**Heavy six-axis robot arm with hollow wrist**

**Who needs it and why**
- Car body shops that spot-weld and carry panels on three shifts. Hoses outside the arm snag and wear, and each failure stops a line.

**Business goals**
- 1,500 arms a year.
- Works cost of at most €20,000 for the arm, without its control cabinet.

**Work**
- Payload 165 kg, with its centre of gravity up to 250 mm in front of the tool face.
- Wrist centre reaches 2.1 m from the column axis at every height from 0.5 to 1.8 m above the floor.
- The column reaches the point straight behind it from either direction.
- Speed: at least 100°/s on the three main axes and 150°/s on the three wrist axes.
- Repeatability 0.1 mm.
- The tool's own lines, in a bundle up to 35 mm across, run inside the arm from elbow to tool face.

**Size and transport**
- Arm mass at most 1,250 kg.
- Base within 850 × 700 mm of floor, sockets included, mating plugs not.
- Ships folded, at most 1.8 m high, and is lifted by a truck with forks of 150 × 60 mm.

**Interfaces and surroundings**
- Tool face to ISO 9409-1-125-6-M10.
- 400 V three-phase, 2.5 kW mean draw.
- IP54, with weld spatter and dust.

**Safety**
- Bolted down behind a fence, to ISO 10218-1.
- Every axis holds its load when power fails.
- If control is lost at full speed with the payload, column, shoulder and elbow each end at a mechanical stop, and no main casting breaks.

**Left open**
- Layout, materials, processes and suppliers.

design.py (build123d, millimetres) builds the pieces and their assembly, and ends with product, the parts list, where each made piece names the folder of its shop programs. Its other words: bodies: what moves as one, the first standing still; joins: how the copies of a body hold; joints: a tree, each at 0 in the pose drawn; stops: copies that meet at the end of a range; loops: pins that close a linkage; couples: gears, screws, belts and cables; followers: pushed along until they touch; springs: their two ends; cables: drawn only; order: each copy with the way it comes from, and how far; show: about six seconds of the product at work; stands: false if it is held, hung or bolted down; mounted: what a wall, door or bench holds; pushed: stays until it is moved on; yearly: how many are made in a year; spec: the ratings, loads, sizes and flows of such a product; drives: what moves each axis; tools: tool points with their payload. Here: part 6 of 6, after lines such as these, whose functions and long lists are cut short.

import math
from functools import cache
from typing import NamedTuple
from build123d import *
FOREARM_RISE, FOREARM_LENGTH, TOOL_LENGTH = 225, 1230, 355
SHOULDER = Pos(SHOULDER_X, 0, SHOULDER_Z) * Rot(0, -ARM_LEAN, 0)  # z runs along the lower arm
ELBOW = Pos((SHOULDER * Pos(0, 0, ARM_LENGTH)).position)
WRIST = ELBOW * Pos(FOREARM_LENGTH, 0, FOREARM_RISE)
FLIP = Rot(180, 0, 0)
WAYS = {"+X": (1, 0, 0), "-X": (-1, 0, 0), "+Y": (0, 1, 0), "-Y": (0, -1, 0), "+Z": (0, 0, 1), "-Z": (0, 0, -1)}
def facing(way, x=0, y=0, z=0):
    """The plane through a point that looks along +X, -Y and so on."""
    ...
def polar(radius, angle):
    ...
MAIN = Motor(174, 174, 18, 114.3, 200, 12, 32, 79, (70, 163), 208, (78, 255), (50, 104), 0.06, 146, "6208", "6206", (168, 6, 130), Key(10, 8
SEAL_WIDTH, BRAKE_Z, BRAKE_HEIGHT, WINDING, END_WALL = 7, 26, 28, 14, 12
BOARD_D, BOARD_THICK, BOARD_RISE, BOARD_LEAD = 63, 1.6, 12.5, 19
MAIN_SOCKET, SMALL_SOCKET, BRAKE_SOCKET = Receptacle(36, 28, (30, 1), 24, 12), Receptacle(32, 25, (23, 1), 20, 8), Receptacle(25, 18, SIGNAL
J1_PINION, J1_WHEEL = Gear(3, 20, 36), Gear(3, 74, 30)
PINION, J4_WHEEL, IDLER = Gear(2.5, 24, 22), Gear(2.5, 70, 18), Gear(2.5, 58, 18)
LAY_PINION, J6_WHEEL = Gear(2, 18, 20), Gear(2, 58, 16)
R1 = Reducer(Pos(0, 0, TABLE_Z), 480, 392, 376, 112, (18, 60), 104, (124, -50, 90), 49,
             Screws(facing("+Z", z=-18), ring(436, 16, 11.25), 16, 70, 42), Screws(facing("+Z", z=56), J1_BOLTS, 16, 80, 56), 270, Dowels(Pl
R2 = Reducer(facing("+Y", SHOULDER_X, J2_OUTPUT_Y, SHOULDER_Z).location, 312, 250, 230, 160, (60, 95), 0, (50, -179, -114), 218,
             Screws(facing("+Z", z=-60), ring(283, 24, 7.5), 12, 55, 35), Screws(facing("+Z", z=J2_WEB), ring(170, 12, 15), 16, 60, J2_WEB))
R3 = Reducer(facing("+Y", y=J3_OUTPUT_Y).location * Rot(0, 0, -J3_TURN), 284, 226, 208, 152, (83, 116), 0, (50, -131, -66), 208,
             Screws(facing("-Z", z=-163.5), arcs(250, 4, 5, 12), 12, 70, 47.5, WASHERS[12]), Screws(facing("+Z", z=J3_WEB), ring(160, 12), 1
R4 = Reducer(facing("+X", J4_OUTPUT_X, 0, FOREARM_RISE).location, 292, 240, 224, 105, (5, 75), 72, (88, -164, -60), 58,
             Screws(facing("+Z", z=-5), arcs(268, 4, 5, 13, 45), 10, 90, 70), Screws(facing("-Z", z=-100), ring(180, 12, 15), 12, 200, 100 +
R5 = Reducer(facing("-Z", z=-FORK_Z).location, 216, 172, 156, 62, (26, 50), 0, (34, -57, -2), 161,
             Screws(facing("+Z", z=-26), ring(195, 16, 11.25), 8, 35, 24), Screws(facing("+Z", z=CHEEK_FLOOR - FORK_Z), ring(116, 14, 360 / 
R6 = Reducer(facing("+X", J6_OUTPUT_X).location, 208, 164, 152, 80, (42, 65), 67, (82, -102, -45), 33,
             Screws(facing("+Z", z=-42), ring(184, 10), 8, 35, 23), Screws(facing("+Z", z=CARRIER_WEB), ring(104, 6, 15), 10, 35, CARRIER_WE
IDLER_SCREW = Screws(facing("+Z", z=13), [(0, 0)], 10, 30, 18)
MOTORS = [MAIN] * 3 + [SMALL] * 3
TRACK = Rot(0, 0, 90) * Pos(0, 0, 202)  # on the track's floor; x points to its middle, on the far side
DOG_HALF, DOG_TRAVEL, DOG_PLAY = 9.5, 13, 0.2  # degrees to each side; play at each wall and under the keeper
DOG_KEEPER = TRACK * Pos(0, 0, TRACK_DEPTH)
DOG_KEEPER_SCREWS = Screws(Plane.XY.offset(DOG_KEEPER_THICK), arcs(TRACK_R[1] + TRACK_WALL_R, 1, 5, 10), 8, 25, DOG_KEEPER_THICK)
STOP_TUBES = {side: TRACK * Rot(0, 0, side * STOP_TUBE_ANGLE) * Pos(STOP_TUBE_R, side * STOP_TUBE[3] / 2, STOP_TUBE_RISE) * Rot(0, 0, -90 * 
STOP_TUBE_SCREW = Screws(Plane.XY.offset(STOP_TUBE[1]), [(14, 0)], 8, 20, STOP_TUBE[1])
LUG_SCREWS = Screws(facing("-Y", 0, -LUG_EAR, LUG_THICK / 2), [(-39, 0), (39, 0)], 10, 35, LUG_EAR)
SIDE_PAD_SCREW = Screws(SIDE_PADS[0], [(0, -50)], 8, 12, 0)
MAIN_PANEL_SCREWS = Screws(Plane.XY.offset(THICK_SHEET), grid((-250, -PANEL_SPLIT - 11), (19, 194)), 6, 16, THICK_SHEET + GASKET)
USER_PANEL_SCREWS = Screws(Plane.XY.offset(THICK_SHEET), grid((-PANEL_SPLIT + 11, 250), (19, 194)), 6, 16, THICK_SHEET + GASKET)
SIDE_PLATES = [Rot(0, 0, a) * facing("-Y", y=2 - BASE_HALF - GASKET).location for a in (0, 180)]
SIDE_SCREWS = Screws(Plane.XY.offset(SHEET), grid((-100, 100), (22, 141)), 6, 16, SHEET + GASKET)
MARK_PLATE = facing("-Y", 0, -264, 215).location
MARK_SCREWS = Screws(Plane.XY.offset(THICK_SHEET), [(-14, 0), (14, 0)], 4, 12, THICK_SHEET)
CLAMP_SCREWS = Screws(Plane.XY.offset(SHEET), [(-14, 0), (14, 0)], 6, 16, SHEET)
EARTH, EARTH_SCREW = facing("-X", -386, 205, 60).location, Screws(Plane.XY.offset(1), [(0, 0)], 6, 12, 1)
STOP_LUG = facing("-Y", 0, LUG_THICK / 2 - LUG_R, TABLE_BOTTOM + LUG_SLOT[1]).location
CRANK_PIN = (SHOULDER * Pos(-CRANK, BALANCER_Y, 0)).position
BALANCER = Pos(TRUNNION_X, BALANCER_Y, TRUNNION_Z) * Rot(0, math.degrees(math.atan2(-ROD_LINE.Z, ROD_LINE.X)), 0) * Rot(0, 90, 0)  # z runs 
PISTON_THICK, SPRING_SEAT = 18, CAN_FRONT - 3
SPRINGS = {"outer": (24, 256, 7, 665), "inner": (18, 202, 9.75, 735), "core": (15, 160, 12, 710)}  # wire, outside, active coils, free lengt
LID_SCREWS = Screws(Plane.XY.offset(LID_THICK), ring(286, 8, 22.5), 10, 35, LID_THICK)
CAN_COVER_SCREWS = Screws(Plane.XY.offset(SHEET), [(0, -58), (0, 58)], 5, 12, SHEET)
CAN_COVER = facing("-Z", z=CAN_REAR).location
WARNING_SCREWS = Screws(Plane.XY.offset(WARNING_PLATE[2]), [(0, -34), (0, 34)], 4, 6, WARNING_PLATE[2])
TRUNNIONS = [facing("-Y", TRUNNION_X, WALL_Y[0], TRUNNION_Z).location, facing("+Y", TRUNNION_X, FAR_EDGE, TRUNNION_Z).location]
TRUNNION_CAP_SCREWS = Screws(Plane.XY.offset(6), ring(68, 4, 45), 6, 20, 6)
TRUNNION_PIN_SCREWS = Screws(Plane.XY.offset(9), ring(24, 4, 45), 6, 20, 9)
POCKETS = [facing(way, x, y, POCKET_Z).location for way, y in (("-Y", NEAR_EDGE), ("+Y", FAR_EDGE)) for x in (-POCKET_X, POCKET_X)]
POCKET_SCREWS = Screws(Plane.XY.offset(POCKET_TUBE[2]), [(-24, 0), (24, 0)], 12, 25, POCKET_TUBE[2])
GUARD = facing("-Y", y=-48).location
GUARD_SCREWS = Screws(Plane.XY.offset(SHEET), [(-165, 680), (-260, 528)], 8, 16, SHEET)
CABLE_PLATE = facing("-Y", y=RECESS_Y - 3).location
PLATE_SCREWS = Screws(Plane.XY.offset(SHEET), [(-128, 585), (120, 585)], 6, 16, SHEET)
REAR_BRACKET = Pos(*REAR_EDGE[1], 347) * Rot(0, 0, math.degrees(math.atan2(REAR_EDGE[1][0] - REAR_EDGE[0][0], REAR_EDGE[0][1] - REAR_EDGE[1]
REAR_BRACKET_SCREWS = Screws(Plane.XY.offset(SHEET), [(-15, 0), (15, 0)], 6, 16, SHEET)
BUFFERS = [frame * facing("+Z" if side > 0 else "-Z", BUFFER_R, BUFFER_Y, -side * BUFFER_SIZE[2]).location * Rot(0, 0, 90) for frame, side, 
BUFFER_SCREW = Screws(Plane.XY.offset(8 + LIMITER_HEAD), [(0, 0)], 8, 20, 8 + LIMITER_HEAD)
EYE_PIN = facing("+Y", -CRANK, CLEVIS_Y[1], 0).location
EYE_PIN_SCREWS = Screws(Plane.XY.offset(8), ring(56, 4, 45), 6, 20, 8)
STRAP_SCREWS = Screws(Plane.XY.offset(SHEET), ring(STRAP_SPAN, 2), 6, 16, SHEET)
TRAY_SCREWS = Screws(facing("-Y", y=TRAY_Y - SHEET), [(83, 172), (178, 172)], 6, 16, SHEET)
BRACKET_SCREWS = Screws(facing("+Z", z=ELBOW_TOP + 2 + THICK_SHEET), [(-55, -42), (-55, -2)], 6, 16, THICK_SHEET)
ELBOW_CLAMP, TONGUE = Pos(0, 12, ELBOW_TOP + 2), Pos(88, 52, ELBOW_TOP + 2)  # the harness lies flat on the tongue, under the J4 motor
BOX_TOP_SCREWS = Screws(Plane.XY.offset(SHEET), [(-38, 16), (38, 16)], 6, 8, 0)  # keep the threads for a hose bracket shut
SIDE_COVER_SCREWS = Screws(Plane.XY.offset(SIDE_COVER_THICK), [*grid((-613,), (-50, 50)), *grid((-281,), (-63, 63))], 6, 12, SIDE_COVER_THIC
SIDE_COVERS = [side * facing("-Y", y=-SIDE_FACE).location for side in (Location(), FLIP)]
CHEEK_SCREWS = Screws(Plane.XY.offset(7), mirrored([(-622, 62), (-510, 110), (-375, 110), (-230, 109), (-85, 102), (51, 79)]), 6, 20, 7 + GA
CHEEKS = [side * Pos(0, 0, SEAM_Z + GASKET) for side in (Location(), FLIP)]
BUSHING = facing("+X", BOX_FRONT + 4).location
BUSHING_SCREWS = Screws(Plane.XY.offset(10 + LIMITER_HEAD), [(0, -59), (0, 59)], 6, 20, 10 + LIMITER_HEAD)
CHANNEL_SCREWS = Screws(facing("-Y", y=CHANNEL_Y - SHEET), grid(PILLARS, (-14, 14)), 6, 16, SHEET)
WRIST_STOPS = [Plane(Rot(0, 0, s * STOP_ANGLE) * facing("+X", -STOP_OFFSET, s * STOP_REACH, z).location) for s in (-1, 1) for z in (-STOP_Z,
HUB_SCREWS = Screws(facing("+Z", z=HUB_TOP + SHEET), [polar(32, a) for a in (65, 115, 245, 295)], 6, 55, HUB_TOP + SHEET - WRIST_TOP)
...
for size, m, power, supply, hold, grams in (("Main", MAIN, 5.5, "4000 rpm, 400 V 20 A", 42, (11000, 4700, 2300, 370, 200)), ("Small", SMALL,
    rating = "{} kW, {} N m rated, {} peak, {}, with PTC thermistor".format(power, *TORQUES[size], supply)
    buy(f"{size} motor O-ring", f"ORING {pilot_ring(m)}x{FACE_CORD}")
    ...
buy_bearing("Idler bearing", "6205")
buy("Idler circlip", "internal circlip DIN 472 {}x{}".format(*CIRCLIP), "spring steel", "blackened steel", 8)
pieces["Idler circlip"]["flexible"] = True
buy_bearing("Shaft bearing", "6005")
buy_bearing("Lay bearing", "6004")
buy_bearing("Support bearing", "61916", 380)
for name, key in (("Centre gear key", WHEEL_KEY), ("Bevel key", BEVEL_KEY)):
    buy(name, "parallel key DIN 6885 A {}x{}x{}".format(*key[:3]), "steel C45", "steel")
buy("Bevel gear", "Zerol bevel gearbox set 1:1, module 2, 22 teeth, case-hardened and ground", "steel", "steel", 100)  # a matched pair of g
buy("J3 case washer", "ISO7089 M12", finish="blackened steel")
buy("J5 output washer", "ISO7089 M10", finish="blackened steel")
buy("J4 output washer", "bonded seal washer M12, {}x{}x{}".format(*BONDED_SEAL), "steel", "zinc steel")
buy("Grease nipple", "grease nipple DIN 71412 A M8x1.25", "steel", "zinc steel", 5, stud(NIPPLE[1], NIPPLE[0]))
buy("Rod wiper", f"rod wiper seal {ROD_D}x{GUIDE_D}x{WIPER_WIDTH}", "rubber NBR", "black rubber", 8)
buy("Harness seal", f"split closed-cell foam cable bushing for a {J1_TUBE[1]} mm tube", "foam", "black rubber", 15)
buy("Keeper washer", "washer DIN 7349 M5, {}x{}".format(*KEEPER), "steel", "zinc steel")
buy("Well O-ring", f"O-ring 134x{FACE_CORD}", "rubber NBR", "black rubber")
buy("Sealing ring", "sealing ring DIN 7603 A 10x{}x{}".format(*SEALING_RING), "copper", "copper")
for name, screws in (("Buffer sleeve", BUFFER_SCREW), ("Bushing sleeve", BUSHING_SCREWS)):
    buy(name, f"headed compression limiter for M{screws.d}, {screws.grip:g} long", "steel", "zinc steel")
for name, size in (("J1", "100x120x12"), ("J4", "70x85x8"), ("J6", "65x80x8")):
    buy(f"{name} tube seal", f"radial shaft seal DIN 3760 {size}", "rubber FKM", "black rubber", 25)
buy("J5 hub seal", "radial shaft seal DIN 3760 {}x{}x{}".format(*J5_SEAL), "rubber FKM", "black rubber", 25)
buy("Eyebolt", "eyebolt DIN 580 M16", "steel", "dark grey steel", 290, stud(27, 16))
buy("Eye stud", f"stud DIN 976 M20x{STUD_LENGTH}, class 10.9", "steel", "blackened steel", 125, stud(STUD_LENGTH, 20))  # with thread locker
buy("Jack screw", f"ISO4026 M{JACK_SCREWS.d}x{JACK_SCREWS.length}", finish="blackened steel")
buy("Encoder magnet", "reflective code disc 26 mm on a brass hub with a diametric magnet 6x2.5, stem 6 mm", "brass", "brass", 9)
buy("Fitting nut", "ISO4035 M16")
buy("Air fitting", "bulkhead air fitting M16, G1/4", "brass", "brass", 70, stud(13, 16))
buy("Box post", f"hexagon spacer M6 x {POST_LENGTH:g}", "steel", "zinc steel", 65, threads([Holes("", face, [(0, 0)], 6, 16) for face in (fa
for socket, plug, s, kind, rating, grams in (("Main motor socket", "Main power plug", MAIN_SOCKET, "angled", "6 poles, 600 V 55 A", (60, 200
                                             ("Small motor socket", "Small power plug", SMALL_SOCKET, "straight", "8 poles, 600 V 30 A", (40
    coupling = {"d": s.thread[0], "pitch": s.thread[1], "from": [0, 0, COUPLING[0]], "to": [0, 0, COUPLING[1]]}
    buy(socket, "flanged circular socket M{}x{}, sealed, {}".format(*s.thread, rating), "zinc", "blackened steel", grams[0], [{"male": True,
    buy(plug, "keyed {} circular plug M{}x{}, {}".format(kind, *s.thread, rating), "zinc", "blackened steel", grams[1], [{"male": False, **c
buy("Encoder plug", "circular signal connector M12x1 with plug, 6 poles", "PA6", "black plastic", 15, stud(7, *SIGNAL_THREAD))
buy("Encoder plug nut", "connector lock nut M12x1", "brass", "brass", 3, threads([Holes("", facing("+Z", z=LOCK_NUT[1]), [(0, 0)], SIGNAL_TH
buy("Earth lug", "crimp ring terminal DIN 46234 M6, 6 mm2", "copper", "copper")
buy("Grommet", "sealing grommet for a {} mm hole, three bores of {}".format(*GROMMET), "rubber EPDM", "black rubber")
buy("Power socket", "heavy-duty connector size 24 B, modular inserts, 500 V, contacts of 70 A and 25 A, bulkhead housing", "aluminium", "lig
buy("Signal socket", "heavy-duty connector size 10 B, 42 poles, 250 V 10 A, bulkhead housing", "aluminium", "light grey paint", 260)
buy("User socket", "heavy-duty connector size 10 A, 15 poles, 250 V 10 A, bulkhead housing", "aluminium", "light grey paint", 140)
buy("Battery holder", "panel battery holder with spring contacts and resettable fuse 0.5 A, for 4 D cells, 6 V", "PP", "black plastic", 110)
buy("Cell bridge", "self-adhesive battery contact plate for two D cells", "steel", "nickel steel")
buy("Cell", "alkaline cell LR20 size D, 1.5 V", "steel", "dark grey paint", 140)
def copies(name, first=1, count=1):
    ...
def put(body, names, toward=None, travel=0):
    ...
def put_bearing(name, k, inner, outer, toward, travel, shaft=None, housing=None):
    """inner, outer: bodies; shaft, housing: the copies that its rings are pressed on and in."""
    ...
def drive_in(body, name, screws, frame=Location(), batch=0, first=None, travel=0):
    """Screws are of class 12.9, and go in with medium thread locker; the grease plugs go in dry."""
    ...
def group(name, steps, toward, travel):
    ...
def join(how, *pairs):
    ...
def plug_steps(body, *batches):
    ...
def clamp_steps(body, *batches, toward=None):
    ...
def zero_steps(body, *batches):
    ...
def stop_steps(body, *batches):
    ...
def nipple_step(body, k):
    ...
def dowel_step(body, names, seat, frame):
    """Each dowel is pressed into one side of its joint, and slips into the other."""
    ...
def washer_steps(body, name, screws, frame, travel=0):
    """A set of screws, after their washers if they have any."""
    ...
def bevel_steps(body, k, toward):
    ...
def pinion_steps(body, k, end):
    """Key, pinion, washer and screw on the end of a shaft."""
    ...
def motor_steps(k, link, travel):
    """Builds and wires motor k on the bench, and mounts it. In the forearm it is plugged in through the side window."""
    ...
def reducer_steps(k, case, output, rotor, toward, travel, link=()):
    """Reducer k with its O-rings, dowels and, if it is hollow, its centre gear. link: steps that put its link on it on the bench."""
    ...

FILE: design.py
def idler_steps(n, toward):
    body = f"idler {n}"
    steps = [put(body, f"Idler-{n}"), put_bearing("Idler bearing", n, "forearm", body, toward, 30, None, f"Idler-{n}"), put(body, f"Idler circlip-{n}", toward, 15)]
    return [*group(body, steps, toward, 50), put("forearm", f"Idler pin-{n}", toward, 40), drive_in("forearm", "Idler screw", IDLER_SCREW, IDLER_AT[n - 1], n - 1, travel=70)]


def socket_steps(body, name, socket, place, batch):
    return [put(body, name, way(place), 30), drive_in(body, "User socket screw" if socket is USER_SOCKET else "Socket screw", socket_screws(socket), place, batch)]


def fitting_steps(body, first, frame):
    return [put(body, copies("Air fitting", first, 2), way(frame), 30), put(body, copies("Fitting nut", first, 2), way(frame, z=-1), 20)]


UP, DOWN, NEAR, FAR, AHEAD, BEHIND = (WAYS[w] for w in ("+Z", "-Z", "-Y", "+Y", "+X", "-X"))
ROD_OUT, ROD_IN = way(BALANCER), way(BALANCER, z=-1)
join("press", "J1 cable tube-1", "Base-1", "J1 tube seal-1", "Turret-1", "J4 cable tube-1", "Neck-1", "J4 tube seal-1", "Elbow housing-1", "J6 cable tube-1", "Wrist body-1", "J6 tube seal-1", "Tool carrier-1",
     "Rod guide-1", "Balancer lid-1", "Eye bush-1", "Rod eye-1", "Trunnion bush-1", "Balancer can-1", "Trunnion bush-2", "Balancer can-1", "Bevel gear-1", "Cross shaft-1", "Bevel gear-2", "Lay shaft-1",
     "J1 pinion-1", "Main motor shaft-1", "J2 reducer input-1", "Main motor shaft-2", "J3 reducer input-1", "Main motor shaft-3",
     "J5 hub seal-1", "Forearm-1", "Rod wiper-1", "Balancer lid-1", "Harness seal-1", "J1 cable tube-1", "Grommet-1", "Box body-1")
join("glue", *(name for pad in copies("Stop pad", 1, 4) for name in (pad, "Forearm-1")), "Cell bridge-1", "Battery lid-1", "Cell bridge-2", "Battery lid-1")
join("glue", "J6 reducer case-1", "Wrist body-1", "Support hub-1", "Wrist body-1")  # flange sealant between screwed faces, which part again
order = [
    put("base", "Base-1"),
    put("base", copies("Eyebolt", 1, 4), UP, 40),
    put("base", "J1 cable tube-1", UP, 100),
    *clamp_steps("base", 2),
    put("base", "Earth lug-1", BEHIND, 60),
    drive_in("base", "Earth screw", EARTH_SCREW, EARTH, travel=60),
    drive_in("base", "Side pad screw", SIDE_PAD_SCREW),
    *(step for k, place in enumerate(STOP_TUBES.values()) for step in (put("base", f"Stop tube-{k + 1}", UP, 60), drive_in("base", "Stop tube screw", STOP_TUBE_SCREW, place, k, travel=60))),
    put("stop dog", "Stop dog-1", UP, 60),
    put("base", "Dog keeper-1", UP, 60),
    drive_in("base", "Dog keeper screw", DOG_KEEPER_SCREWS, DOG_KEEPER),
    *reducer_steps(0, "base", "turret", "J1 input", UP, 260),
    *group("turret", [put("turret", "Turret-1"), put("turret", "J1 tube seal-1", DOWN, 120), put("turret", "Stop lug-1", DOWN, 40), drive_in("turret", "Stop lug screw", LUG_SCREWS, STOP_LUG)], UP, 150),
    drive_in("turret", "J1 output screw", R1.output_screws, REDUCER_AT[0]),
    put("base", "Mark plate-1", NEAR, 40),
    drive_in("base", "Mark plate screw", MARK_SCREWS, MARK_PLATE),
    put("base", "Harness seal-1", UP, 40),
    *zero_steps("turret", 0),
    *(step for k, place in enumerate(BUFFERS) for step in (put("turret", f"Buffer-{k + 1}", way(place), 30), put("turret", f"Buffer sleeve-{k + 1}", way(place), 30), drive_in("turret", "Buffer screw", BUFFER_SCREW, place, k))),
    put("turret", "Rear bracket-1", way(REAR_BRACKET), 20),
    drive_in("turret", "Rear bracket screw", REAR_BRACKET_SCREWS, REAR_BRACKET),
    *clamp_steps("turret", 0, 1),
    put("turret", "Cable plate-1", NEAR, 60),
    drive_in("turret", "Cable plate screw", PLATE_SCREWS, CABLE_PLATE),
    put("turret", "Cable guard-1", NEAR, 260),
    drive_in("turret", "Cable guard screw", GUARD_SCREWS, GUARD),
    *motor_steps(0, "turret", 120),
    *reducer_steps(1, "turret", "lower arm", "J2 rotor", FAR, 160),
    *motor_steps(1, "turret", 150),
    *group("lower arm", [put("lower arm", "Lower arm-1"), *zero_steps("lower arm", 1, 2)], FAR, 340),
    drive_in("lower arm", "J2 output screw", R2.output_screws, REDUCER_AT[1]),
    # The balancer is closed in a press, with its piston on the jack screws. With the arm upright they are turned in, in turn, until the crank pin slides through the eye, and then backed off.
    *group("balancer", [
        put("balancer", "Balancer can-1"),
        put("balancer", "Trunnion bush-1", NEAR, 30),
        put("balancer", "Trunnion bush-2", FAR, 30),
        put("balancer", copies("Jack screw", 1, 2), ROD_IN, 30),
        *group("rod", [put("balancer rod", "Balancer rod-1"), put("balancer rod", "Piston-1", ROD_IN, 30), drive_in("balancer rod", "Piston screw", PISTON_SCREW, PISTON_AT)], ROD_OUT, 380),
        *(put("balancer", f"{name.title()} spring-1", ROD_OUT, 520) for name in SPRINGS),
        *group("lid", [put("balancer", "Balancer lid-1"), put("balancer", "Rod guide-1", ROD_OUT, 70), put("balancer", "Rod wiper-1", ROD_OUT, 15), nipple_step("balancer", 3),
                       put("balancer", "Warning plate-1", ROD_OUT, 15), drive_in("balancer", "Warning plate screw", WARNING_SCREWS, WARNING_AT[0])], ROD_OUT, 240),
        drive_in("balancer", "Balancer lid screw", LID_SCREWS, LID_AT),
        put("balancer rod", "Eye stud-1", ROD_OUT, 40),
        *group("eye", [put("balancer rod", "Rod eye-1"), put("balancer rod", "Eye bush-1", FAR, 60)], ROD_OUT, 40),
    ], ROD_IN, 950),
    *(step for k, place in enumerate(TRUNNIONS) for step in (
        *group(f"trunnion {k + 1}", [put("turret", f"Trunnion cap-{k + 1}"), put("turret", f"Trunnion pin-{k + 1}", way(place, z=-1), 20), drive_in("turret", "Trunnion pin screw", TRUNNION_PIN_SCREWS, place, k)], way(place), 90),
        drive_in("turret", "Trunnion cap screw", TRUNNION_CAP_SCREWS, place, k), nipple_step("turret", k))),
    put("lower arm", "Crank pin-1", FAR, 180),
    drive_in("lower arm", "Crank pin screw", EYE_PIN_SCREWS, SHOULDER * EYE_PIN),
    nipple_step("lower arm", 2),
    put("balancer", "Balancer cover-1", ROD_IN, 20),
    drive_in("balancer", "Balancer cover screw", CAN_COVER_SCREWS, BALANCER * CAN_COVER),
    put("balancer", "Warning plate-2", ROD_IN, 15),
    drive_in("balancer", "Warning plate screw", WARNING_SCREWS, WARNING_AT[1], 1),
    *group("elbow", [
        put("elbow", "Elbow housing-1"),
        *zero_steps("elbow", 3),
        *stop_steps("elbow", 0, 1),
        put("elbow", "Cable tongue-1", UP, 40),
        drive_in("elbow", "Cable tongue screw", CLAMP_SCREWS, ELBOW * TONGUE),
        *reducer_steps(2, "elbow", "lower arm", "J3 rotor", FAR, 180),
        *motor_steps(2, "elbow", 300)], NEAR, 150),
    drive_in("lower arm", "J3 output screw", R3.output_screws, REDUCER_AT[2]),
    *(step for k, place in enumerate(STRAP_AT) for step in (put("lower arm", f"Cable strap-{k + 1}", FAR, 30), drive_in("lower arm", "Cable strap screw", STRAP_SCREWS, place, k))),
    put("elbow", "J4 tube seal-1", AHEAD, 120),
    # Neck and forearm are screwed to the J4 reducer from its back. The forearm is turned to bring each case screw beside its flat side, for the driver.
    *reducer_steps(3, "elbow", "forearm", "J4 input", AHEAD, 130, [
        *group("neck", [put("forearm", "Neck-1"), put("forearm", "J4 cable tube-1", BEHIND, 50), dowel_step("forearm", ["J4 dowel-2"], "Neck-1", REDUCER_AT[3])], AHEAD, 220),
        put("forearm", "Forearm-1", AHEAD, 60),
        *washer_steps("forearm", "J4 output", R4.output_screws, REDUCER_AT[3])]),
    *motor_steps(3, "elbow", 120),
    put("forearm", "Fork bushing-1", AHEAD, 360),
    put("forearm", copies("Bushing sleeve", 1, 2), AHEAD, 30),
    drive_in("forearm", "Bushing screw", BUSHING_SCREWS, WRIST * BUSHING),
    *(put("forearm", f"Stop pad-{k}", xyz(face.z_dir), 40) for k, face in enumerate(WRIST_STOPS, 1)),
    *group("wrist", [
        put("wrist", "Wrist body-1"),
        put("wrist", "Wrist liner-1", BEHIND, 200),
        drive_in("wrist", "Liner screw", LINER_SCREWS, WRIST),
        *reducer_steps(4, "wrist", "forearm", "J5 input", DOWN, 60),
        put("wrist", "J6 cable tube-1", AHEAD, 80),
        *group("lay shaft", [
            put("lay shaft", "Lay shaft-1"),
            put_bearing("Lay bearing", 2, "lay shaft", "wrist", BEHIND, 110, "Lay shaft-1", "Lay cartridge-1"),
            put("lay shaft", "Lay spacer-1", BEHIND, 100),
            put("wrist", "Lay cartridge-1", BEHIND, 110),
            put_bearing("Lay bearing", 1, "lay shaft", "wrist", BEHIND, 40, "Lay shaft-1", "Lay cartridge-1"),
            *bevel_steps("lay shaft", 2, BEHIND)], AHEAD, 160),
        put("wrist", copies("Keeper washer", 1, 2), AHEAD, 70),
        drive_in("wrist", "Keeper screw", KEEPER_SCREWS, WRIST, travel=70),
        *plug_steps("wrist", 8, 9, 10),
        *reducer_steps(5, "wrist", "tool", "J6 input", AHEAD, 130),
        *group("tool carrier", [put("tool", "Tool carrier-1"), put("tool", "J6 tube seal-1", BEHIND, 20)], AHEAD, 30),
        drive_in("tool", "J6 output screw", R6.output_screws, REDUCER_AT[5]),
    ], AHEAD, 240)[:1],
    {"put": ["@wrist"], "path": [[0, 0, 1.2], [240, 0, 0]]},  # it comes in high and is lowered, so that its O-ring doesn't rub on the cheek
    dowel_step("forearm", copies("J5 dowel", 1, 2), "Forearm-1", REDUCER_AT[4]),
    put("forearm", "J5 hub seal-1", UP, 60),
    *group("support", [
        put("wrist", "Support hub-1"),
        put_bearing("Support bearing", 1, "wrist", "forearm", UP, 80, "Support hub-1"),
        *group("cross shaft", [put("cross shaft", "Cross shaft-1"), *(put_bearing("Shaft bearing", k, "cross shaft", "wrist", toward, 60, "Cross shaft-1", "Support hub-1") for k, toward in ((2, DOWN), (3, UP)))], UP, 90),
        *bevel_steps("cross shaft", 1, DOWN)], UP, 90),
    *washer_steps("forearm", "J5 output", R5.output_screws, REDUCER_AT[4]),
    put("wrist", "Bearing retainer-1", UP, 60),
    drive_in("wrist", "Hub screw", HUB_SCREWS, WRIST),
    *pinion_steps("cross shaft", 5, PINION_ENDS[4]),
    *group("J5 shaft", [
        put("J5 input", "J5 input shaft-1"),
        put_bearing("Shaft bearing", 1, "J5 input", "forearm", UP, 60, "J5 input shaft-1", "Forearm-1"),
        put("J5 input", "Small key-6", way(J5_SHAFT, 1, 0, 0), 15)], DOWN, 70),
    put("forearm", "Bearing retainer-2", DOWN, 60),
    drive_in("forearm", "Retainer screw", RETAINER_SCREWS, WRIST),
    *pinion_steps("J5 input", 4, PINION_ENDS[3]),
    *motor_steps(4, "forearm", 285),
    *motor_steps(5, "forearm", 300),
    put("forearm", "Bundle channel-1", NEAR, 130),
    drive_in("forearm", "Channel screw", CHANNEL_SCREWS, WRIST, travel=130),
    *(step for n in range(1, 6) for step in idler_steps(n, DOWN if n < 3 else UP)),
    *(step for k, place in enumerate(CHEEKS) for step in (
        put("forearm", f"Cheek gasket-{k + 1}", way(place), 50), put("forearm", f"Cheek cover-{k + 1}", way(place), 50), drive_in("forearm", "Cheek cover screw", CHEEK_SCREWS, WRIST * place, k, travel=70))),
    *(step for k, place in enumerate(SIDE_COVERS) for step in (put("forearm", f"Side cover-{k + 1}", way(place), 20), drive_in("forearm", "Side cover screw", SIDE_COVER_SCREWS, WRIST * place, k))),
    *plug_steps("elbow", 4, 5, 6, 7),
    *plug_steps("forearm", 11, 12, 13, 14),
    *clamp_steps("elbow", 3, toward=NEAR),
    put("elbow", "Elbow tray-1", NEAR, 120),
    drive_in("elbow", "Tray screw", TRAY_SCREWS, ELBOW),
    *group("user box", [
        put("elbow", "Box body-1"),
        put("elbow", "Grommet-1", way(BOX_HOLE), 15),
        *fitting_steps("elbow", 3, BOX_FACE),
        drive_in("elbow", "Box earth screw", BOX_EARTH_SCREW, BOX_FACE),
        *(step for k in (2, 3, 4) for step in socket_steps("elbow", f"User socket-{k + 1}", USER_SOCKET, USER_SOCKET_AT[k], k)),
        put("elbow", copies("Box post", 1, 4), way(BOX_AT, -1, 0, 0), 120),
        drive_in("elbow", "Box screw", POST_SCREWS[0], BOX_AT),
        put("elbow", "Box bracket-1", way(BOX_AT, 1, 0, 0), 20),
        drive_in("elbow", "Box mounting screw", POST_SCREWS[1], BOX_AT),
        put("elbow", "Box cover-1", way(BOX_AT, -1, 0, 0), 130),
        drive_in("elbow", "Box screw", POST_SCREWS[2], BOX_AT, first=3),
        drive_in("elbow", "Box top screw", BOX_TOP_SCREWS, BOX_COVER_AT),
    ], UP, 220),
    drive_in("elbow", "Bracket screw", BRACKET_SCREWS, ELBOW),
    put("base", "Panel gasket-1", BEHIND, 40),
    *group("main panel", [put("base", "Main panel-1"), *socket_steps("base", "Power socket-1", POWER_SOCKET, POWER_SOCKET_AT, 0), *socket_steps("base", "Signal socket-1", SIGNAL_SOCKET, SIGNAL_SOCKET_AT, 1)], BEHIND, 40),
    drive_in("base", "Panel screw", MAIN_PANEL_SCREWS, PANEL_AT),
    *group("user panel", [put("base", "User panel-1"), *fitting_steps("base", 1, PANEL_AT), *(step for k in (0, 1) for step in socket_steps("base", f"User socket-{k + 1}", USER_SOCKET, USER_SOCKET_AT[k], k))], BEHIND, 40),
    drive_in("base", "Panel screw", USER_PANEL_SCREWS, PANEL_AT, 1),
    put("base", "Battery holder-1", BEHIND, 70),
    drive_in("base", "Battery holder screw", HOLDER_SCREWS, BATTERY),
    put("base", copies("Cell", 1, 4), BEHIND, 70),
    *group("battery lid", [put("base", "Battery lid-1"), put("base", copies("Cell bridge", 1, 2), AHEAD, 20)], BEHIND, 30),
    drive_in("base", "Battery lid screw", BATTERY_SCREWS, BATTERY),
    *(step for k, place in enumerate(SIDE_PLATES) for step in (put("base", f"Side gasket-{k + 1}", way(place), 20), put("base", f"Side plate-{k + 1}", way(place), 20), drive_in("base", "Side plate screw", SIDE_SCREWS, place, k))),
    *plug_steps("turret", 0, 1, 2),
    *plug_steps("base", 3),
    *(step for k, place in enumerate(POCKETS) for step in (put("turret", f"Fork pocket-{k + 1}", way(place), 30), drive_in("turret", "Fork pocket screw", POCKET_SCREWS, place, k))),
]


def hinge(name, on, moves, frame, axis, span=None):
    return {"name": name, "type": "hinge", "on": on, "moves": moves, "at": at(frame), "axis": list(axis), **({"range": list(span)} if span else {})}


def mesh(follows, drive, gear, driver, between):
    return {"follows": follows, "drive": drive, "ratio": -driver.teeth / gear.teeth, "between": between}


joints = [
    hinge("J1", "base", "turret", REDUCER_AT[0], UP, (-185, 185)),
    hinge("J2", "turret", "lower arm", REDUCER_AT[1], FAR, (0, 140)),
    hinge("J3", "lower arm", "elbow", REDUCER_AT[2], NEAR, (-10, 224)),
    hinge("J4", "elbow", "forearm", REDUCER_AT[3], AHEAD, (-210, 210)),
    hinge("J5", "forearm", "wrist", REDUCER_AT[4], UP, (-125, 125)),
    hinge("J6", "wrist", "tool", REDUCER_AT[5], AHEAD, (-210, 210)),
    *(hinge(f"J{k} rotor", link, f"J{k} rotor", nose, axis) for k, (link, nose, axis) in enumerate(zip(("turret", "turret", "elbow", "elbow", "forearm", "forearm"), NOSE_AT, (UP, FAR, NEAR, AHEAD, UP, UP)), 1)),
    *(hinge(f"J{k + 1} input", link, f"J{k + 1} input", REDUCER_AT[k], axis) for k, link, axis in ((0, "turret", UP), (3, "elbow", AHEAD), (4, "forearm", UP), (5, "wrist", AHEAD))),
    *(hinge(f"idler {n}", "forearm", f"idler {n}", place, UP) for n, place in enumerate(IDLER_AT, 1)),
    hinge("cross shaft", "forearm", "cross shaft", SHAFT_BEARINGS[2], UP),  # its bearings sit in the wrist's hub, on the same axis
    hinge("lay shaft", "wrist", "lay shaft", LAY_BEARINGS[1], AHEAD),
    hinge("stop dog", "base", "stop dog", TRACK, UP, (-DOG_TRAVEL, DOG_TRAVEL)),
    hinge("balancer", "turret", "balancer", BALANCER, FAR),
    {"name": "balancer rod", "type": "slide", "on": "balancer", "moves": "balancer rod", "at": at(LID_AT), "axis": ROD_OUT},
]
couples = [
    *({"follows": f"J{k} {'rotor' if k in (2, 3) else 'input'}", "drive": f"J{k}", "ratio": r.ratio, "between": [f"J{k} reducer input-1", f"J{k} reducer {'case' if r is R5 else 'output'}-1"], "unit": True} for k, r in enumerate(REDUCERS, 1)),
    mesh("J1 rotor", "J1 input", J1_PINION, J1_WHEEL, ["J1 pinion-1", "J1 centre gear-1"]),
    mesh("J4 rotor", "J4 input", PINION, J4_WHEEL, ["Wrist pinion-1", "J4 centre gear-1"]),
    mesh("idler 1", "J5 input", IDLER, PINION, ["Idler-1", "Wrist pinion-4"]),
    mesh("idler 2", "idler 1", IDLER, IDLER, ["Idler-2", "Idler-1"]),
    mesh("J5 rotor", "idler 2", PINION, IDLER, ["Wrist pinion-2", "Idler-2"]),
    mesh("lay shaft", "J6 input", LAY_PINION, J6_WHEEL, ["Lay shaft-1", "J6 centre gear-1"]),
    {"follows": "cross shaft", "drive": "lay shaft", "ratio": -1, "between": ["Bevel gear-1", "Bevel gear-2"], "unit": True},  # teeth not drawn; J5 adds its own turn, which the J6 motor makes up
    mesh("idler 3", "cross shaft", IDLER, PINION, ["Idler-3", "Wrist pinion-5"]),
    mesh("idler 4", "idler 3", IDLER, IDLER, ["Idler-4", "Idler-3"]),
    mesh("idler 5", "idler 4", IDLER, IDLER, ["Idler-5", "Idler-4"]),
    mesh("J6 rotor", "idler 5", PINION, IDLER, ["Wrist pinion-3", "Idler-5"]),
]
# Weight and payload ask 9,910 N m of J2 at full reach, of which the balancer takes over half, and 4,360 N m of J3.
# With the load 250 mm before the tool face, J3 holds at most 4,760 N m, and the balancer leaves J2 4,870 reaching forward and 5,140 reaching over its back.
# A drive's torque is what motor and gearing give or what its reducer bears, whichever is less.
EFFICIENCY = 0.85
RATIOS = [R1.ratio * J1_WHEEL.teeth / J1_PINION.teeth, R2.ratio, R3.ratio, R4.ratio * J4_WHEEL.teeth / PINION.teeth, R5.ratio, R6.ratio * J6_WHEEL.teeth / LAY_PINION.teeth]
drives = [
    {"joint": f"J{k + 1}", "by": [f"{size} stator-{k % 3 + 1}", f"{size} rotor-{k % 3 + 1}"], "speed": speed, "brake": True, **({"with": "J5"} if k == 5 else {}),
     "rated": round(min(rated * ratio * EFFICIENCY, limit), -1), "peak": round(min(peak * ratio * EFFICIENCY, STARTS * limit), -1)}
    for k, (ratio, limit, speed) in enumerate(zip(RATIOS, REDUCER_RATED, (130, 110, 115, 175, 170, 280))) for size in ["Main" if k < 3 else "Small"] for rated, peak in [TORQUES[size]]
]


# The harness. The controller stands in a cabinet of its own: every lead ends at a socket of the base.
# Motor supply: 400 V three-phase from one servo amplifier an axis, behind the cabinet's breaker, by the power socket.
#   J1 to J3, 20 A rated and 50 A peak: 4 x 4 mm2 from the 70 A contacts to each main power plug.
#   J4 to J6, 7.5 A rated and 24 A peak: 4 x 1.5 mm2 and the brake's pair from the 25 A contacts to each small power plug.
#   Each motor lead has a pair more, from the thermistor in the winding to the amplifier's overheat input.
# Earth: 6 mm2 from the power socket to a screw of its own in the base; the fourth core of each motor lead earths its plug's shell, the motor and its link.
# Brake supply: 24 V, 1 A each, from the controller's fused brake outputs by the power socket; 2 x 0.5 mm2 to each brake plug.
#   In a small motor the brake's pair passes through a slot of the stator, and is not drawn there
# Encoder supply: 5 V, 100 mA each, by the signal socket; each lead also carries an RS-485 pair to its amplifier and the back-up cells' 6 V.
# Back-up: four D cells in series, 6 V, by the holder's fuse and two leads to the signal socket; under 0.1 mA an encoder.
# Tool: 24 V, 2 A and signals, and two air hoses, from the user panel to the box on the elbow. The tool's own hoses are the user's.
# Relief: the bundle is tied on both sides of every joint: to the four clamps, the cable plate, the lower arm's two straps, the elbow's tongue and the forearm's channel.
#   It runs in a sleeve round J2. The cable ties, and the sleeve's run through the tubes and the lower arm, are not drawn
# Stop: the buttons on cabinet and pendant open the contactors of the motor and brake supplies, so that the springs apply all six brakes.
def spots(body, frame, *points):
    return [(body, (frame * Pos(*p)).position) for p in points]


def headings(route):
    points = [p for _, p in route]
    legs = [(b - a).normalized() for a, b in zip(points, points[1:])]
    return [(a + b).normalized() for a, b in zip([legs[0], *legs], [*legs, legs[-1]])]


def strand(route, radius, angle):
    """A route as one lead of the bundle follows it."""
    side, (u, v), out = Vector(0, 1, 0), polar(radius, angle), []
    for (body, point), heading in zip(route, headings(route)):
        side = (side - heading * side.dot(heading)).normalized()
        out.append((body, point + side * u + heading.cross(side) * v))
    return out


def lead(d, start, route, end, finish="black rubber"):
    """start, end: a body, and a place whose z points out of the terminal."""
    route = [(start[0], start[1].position), *route, (end[0], end[1].position)]
    ways = [way(start[1]), *map(xyz, headings(route)[1:-1]), way(end[1], z=-1)]
    return {"d": d, "finish": finish, "through": [[body, xyz(point), heading] for (body, point), heading in zip(route, ways)]}


WORLD = Location()
RISER = spots("base", WORLD, (-220, 0, 82), (-150, 0, 74), (-90, 0, 72), (-25, 0, 100), (0, 0, 170)) + spots("turret", WORLD, (0, 0, 420))
TURRET_RUN = spots("turret", WORLD, (0, -25, 510), (0, -26, 590), (-22, -26, 642), (-76, -25, 660), (-135, -23, 634), (-176, -23, 562), (-200, -23, 486), (-245, -23, 430), (-279, 12, 407), (-256, 66, 402),
                   (-184, 120, 400), (-118, 222, 388), (-36, 276, 392), (60, 304, 400), (170, 334, 424))
SHOULDER_LOOP = spots("turret", WORLD, (310, 350, 470), (404, 356, 580)) + spots("lower arm", SHOULDER, (58, 325, -76), (66, 300, -6), (56, 244, 52))
ARM_RUN = spots("lower arm", SHOULDER, (48, 224, 130), (56, 220, 400), (60, 250, 680), (36, 266, 880), (12, 263, 990), (6, 264, 1042))
# At J3 the bundle turns on the axis, and comes back in the sector that the lower arm never reaches.
ELBOW_LOOP = spots("elbow", ELBOW, (-6, 302, 20), (26, 350, 62), (72, 340, 122), (90, 270, 172))
CLAMP_RUN = spots("elbow", ELBOW, (18, 10, 218), (-26, 14, 222), (-74, 22, 220))
NECK_RUN = spots("elbow", ELBOW, (198, 0, FOREARM_RISE), (260, 0, FOREARM_RISE)) + spots("forearm", ELBOW, (420, 0, FOREARM_RISE), (500, 0, FOREARM_RISE))
TO_ELBOW = RISER + TURRET_RUN + SHOULDER_LOOP + ARM_RUN + ELBOW_LOOP


def branch(slot_, leaves, *points):
    """A lead runs in its slot of the trunk, (radius, angle), for so many points, and then on through its own."""
    return strand(TO_ELBOW, *slot_)[:leaves] + [p for run in points for p in run]


def flat_run(x):
    """Side by side over the tongue."""
    return spots("elbow", ELBOW, (x, 180, 196), (x, 116, 198), (x, 60, 206))


def to_rear(x, angle):
    return flat_run(x) + strand(CLAMP_RUN, 10, angle)


def to_forearm(x, angle):
    return flat_run(x) + spots("elbow", ELBOW, (x + 36, 4, 220)) + strand(NECK_RUN, 18, angle)


def contact(body, face, x, y, depth=12):
    """A contact on the back of a socket that sits on a face."""
    return body, face * Pos(x, y, -depth) * FLIP


def panel_lead(d, point, route, end, finish="black rubber"):
    """A lead from a contact in the base's panel, which turns toward the tunnel."""
    (x, y), r, inward = point, 3.3 * d, -math.copysign(1, point[0])
    turn = [(x + 0.3 * r * inward, y, -9 - 0.71 * r), (x + r * inward, y, -9 - 1.12 * r)] if abs(x) > 120 else []
    return lead(d, contact("base", PANEL_FACE, x, y), spots("base", PANEL_AT, *turn, (-66 * inward, 0.7 * y + 26, -92)) + route, end, finish)


CARRIES = ("turret", "turret", "elbow", "elbow", "forearm", "forearm")
AT_TURRET, AT_ELBOW = len(RISER), len(TO_ELBOW) - 1
POWER_ENDS = [p * facing("-Y", 0, -90, 46).location for p in POWER_PLUG_AT] + [p * Pos(0, 0, 38) for p in SMALL_PLUG_AT]
BRAKE_ENDS = [p * facing("-Y", 0, -40, 26).location for p in BRAKE_PLUG_AT]
ENCODER_ENDS = [p * Pos(0, 0, 24) for p in ENCODER_PLUG_AT]
POWER_RUNS = [
    branch((7, 90), AT_TURRET, spots("turret", WORLD, (-40, -10, 478), (-98, -40, 478), (-128, -102, 470))),
    branch((7, 210), AT_TURRET + 2, spots("turret", WORLD, (26, -28, 648), (84, -29, 650), (122, -38, 590), (108, -92, 508), (124, -180, 496), (160, -252, 532))),
    branch((7, 330), None, to_rear(50, 0), spots("elbow", ELBOW, (-146, 30, 190), (-190, -10, 96), (-172, -62, 36))),
    branch((18, 0), AT_ELBOW, spots("elbow", ELBOW, (74, 322, 200), (44, 278, 278), (19, 230, 297))),
    branch((18, 120), None, to_forearm(112, 120), spots("forearm", WRIST, (-660, -34, 30), (-595, -64, 39), (-520, -72, 38), (-456, -78, 38), (-400, -102, 46), (-358, -98, 50))),
    branch((18, 150), None, to_forearm(122, 200), spots("forearm", WRIST, (-660, -38, -26), (-600, -70, -39), (-556, -88, -39), (-506, -100, -48))),
]
BRAKE_RUNS = [
    branch((11, 150), AT_TURRET, spots("turret", WORLD, (-30, -8, 490), (-84, -30, 496))),
    branch((11, 270), AT_TURRET + 2, spots("turret", WORLD, (28, -38, 640), (80, -39, 642), (112, -46, 588), (118, -84, 524), (190, -130, 540))),
    branch((11, 30), None, to_rear(59, 60), spots("elbow", ELBOW, (-152, 22, 192), (-200, -10, 92), (-192, -70, 4), (-164, -112, -60), (-112, -112, -66))),
]
ENCODER_RUNS = [
    branch((18, 60), AT_TURRET + 2, spots("turret", WORLD, (-34, -38, 660), (-104, -70, 676), (-142, -116, 670))),
    branch((18, 240), AT_TURRET + 2, spots("turret", WORLD, (24, -18, 656), (88, -20, 660), (132, -34, 592), (118, -96, 504), (150, -200, 488), (230, -296, 512), (296, -313, 530))),
    branch((18, 300), None, to_rear(65, 300), spots("elbow", ELBOW, (-140, 36, 182), (-180, -10, 84), (-176, -90, 8), (-160, -180, -56), (-130, -214, -72))),
    branch((18, 30), None, flat_run(41), spots("elbow", ELBOW, (34, 16, 232), (12, -10, 266), (-22, -6, 291))),
    branch((18, 180), None, to_forearm(97, 160), spots("forearm", WRIST, (-660, -26, 38), (-595, -54, 38), (-540, -62, 38), (-470, -70, 76), (-400, -72, 102), (-356, -58, 105))),
    branch((18, 210), None, to_forearm(104, 240), spots("forearm", WRIST, (-660, -26, -36), (-600, -56, -38), (-562, -68, -42), (-534, -74, -84), (-506, -62, -105))),
]
USER_RUNS = [branch((18, angle), None, to_rear(lane, turn), spots("elbow", BOX_HOLE, (x + 20, y + 56, 92), (x, y, 24), (x, y, -14)))
             for angle, lane, turn, (x, y) in zip((90, 270, 330), (72, 81, 90), (120, 180, 240), GROMMET_WAYS)]
SLEEVE = (TURRET_RUN + SHOULDER_LOOP)[-7:-1]

cables = [
    *(panel_lead(12 if k < 3 else 9, (PANEL_SOCKETS[0][1] - 6, 62 + 16 * k), POWER_RUNS[k], (CARRIES[k], POWER_ENDS[k])) for k in range(6)),
    *(panel_lead(5, (PANEL_SOCKETS[0][1] + 9, 70 + 16 * k), BRAKE_RUNS[k], (CARRIES[k], BRAKE_ENDS[k])) for k in range(3)),
    *(panel_lead(6, (PANEL_SOCKETS[1][1] - 6, 54 + 9 * k), ENCODER_RUNS[k], (CARRIES[k], ENCODER_ENDS[k])) for k in range(6)),
    panel_lead(8, USER_SOCKETS[0], USER_RUNS[0], contact("elbow", BOX_FACE, *BOX_SOCKETS[0])),
    *(panel_lead(8, AIR_FITTINGS[k], USER_RUNS[k + 1] + spots("elbow", BOX_FACE, (BOX_FITTINGS[k][0], 30, -59)), contact("elbow", BOX_FACE, *BOX_FITTINGS[k], 13), finish) for k, finish in enumerate(("black plastic", "yellow plastic"))),
    *(lead(2.5, ("base", BATTERY * Pos(-CELL_PITCH / 2, y, CELL_FLOOR - 3) * FLIP), spots("base", BATTERY, (-44, y, -74), (-76, y - 10, -56)), contact("base", PANEL_FACE, PANEL_SOCKETS[1][1] + 8, BATTERY_AT[1] + y - 10), finish) for y, finish in ((18, "red plastic"), (-18, "black plastic"))),
    lead(4.5, contact("base", POWER_SOCKET_AT, -12, 50), spots("base", EARTH, (-24, -88, 8), (-2, -58, 3)), ("base", EARTH * Rot(0, 0, 180) * facing("+Y", 0, 20, 3.2).location), "green plastic"),
    {"d": 48, "finish": "black rubber", "through": [[body, xyz(point), xyz(heading)] for (body, point), heading in zip(SLEEVE, headings(SLEEVE))]},
    # Inside each motor, from its sockets to the three phases of the winding, to its thermistor and, in the main motors, to the brake's coil
    *(lead(d, (link, frame * plug_places(m)[0] * Pos(y, 5, -socket_of(m).tail) * FLIP), [], (link, frame * Pos(m.room / 2 - 11, y, m.stator[1] + WINDING)))
      for link, frame, m in zip(CARRIES, MAIN_AT + SMALL_AT, MOTORS) for d, y in ((2.5, -5), (2.5, -2), (2.5, 1), (1, 4), (1, 6))),
    *(lead(1.5, (link, frame * plug_places(MAIN)[1] * Pos(y, -3, -BRAKE_SOCKET.tail) * FLIP), [], (link, frame * facing("+X", MAIN.room / 2 - 5, y, BRAKE_Z + BRAKE_HEIGHT - 3).location), finish)
      for link, frame in zip(CARRIES, MAIN_AT) for y, finish in ((-2, "red plastic"), (2, "black plastic"))),
    # Inside each cap, from the encoder's plug to its board; its six cores are drawn as two strands
    *(lead(2.5, (CARRIES[k], ENCODER_PLUG_AT[k] * Pos(-y if k == 3 else y, 0, -7) * FLIP), spots(CARRIES[k], BOARD_AT[k] * FLIP, *[(44, y, 9), (25, y, 8)] * (k < 3), *[(6, y, 15)] * (k == 3)),
           (CARRIES[k], BOARD_AT[k] * FLIP * Pos(BOARD_LEAD, y, 0)), finish)
      for k in range(6) for y, finish in ((-3, "red plastic"), (3, "black plastic"))),
]

product = {
    "name": "Six-axis robot arm with hollow wrist, 165 kg payload",
    "yearly": 1500,
    "pieces": pieces,
    "bodies": bodies,
    "joins": joins,
    "joints": joints,
    "couples": couples,
    "stops": [{"joint": "stop dog", "at": angle, "between": ["Stop dog-1", tube]} for angle, tube in zip((-DOG_TRAVEL, DOG_TRAVEL), copies("Stop tube", 1, 2))],
    "followers": [{"joint": "stop dog", "between": ["Stop dog-1", "Stop lug-1"], "pushed": True}],
    "loops": [{"between": ["balancer rod", "lower arm"], "at": xyz(CRANK_PIN), "axis": list(FAR)}],
    "springs": [{"copy": f"{name} spring-1", "from": ["balancer rod", at(PISTON_AT)], "to": ["balancer", at(BALANCER, z=SPRING_SEAT)]} for name in map(str.title, SPRINGS)],
    "drives": drives,
    "tools": [{"on": "Tool carrier-1", "at": at(WRIST, TOOL_LENGTH), "payload_kg": 165}],
    "cables": cables,
    "order": order,
    "show": [
        {"move": {"J2": 64, "J3": 64}, "seconds": 1.2},
        {"move": {"J1": -60, "J2": 95, "J3": 85, "J4": 90, "J5": -60}, "seconds": 1.2},
        {"move": {"J1": 50, "J4": 130, "J5": 45, "J6": 180}, "seconds": 1.4},
        {"move": {"J1": 20, "J2": 70, "J3": 125, "J4": -60, "J5": 80, "J6": -120}, "seconds": 1.4},
        {"move": {"J1": 0, "J2": 0, "J3": 0, "J4": 0, "J5": 0, "J6": 0}, "seconds": 1.4},
    ],
    "stands": False,
    "mounted": ["Base-1"],
    # watts: the mean draw at work. The robot works behind a fence, bolted to the floor by eight M20 anchors.
    "spec": {"grams": 1130000, "volts": 400, "watts": 2500, "ip": 54, "mates": [["Tool carrier-1", f"PCD {TOOL_CIRCLE}"]]},
}
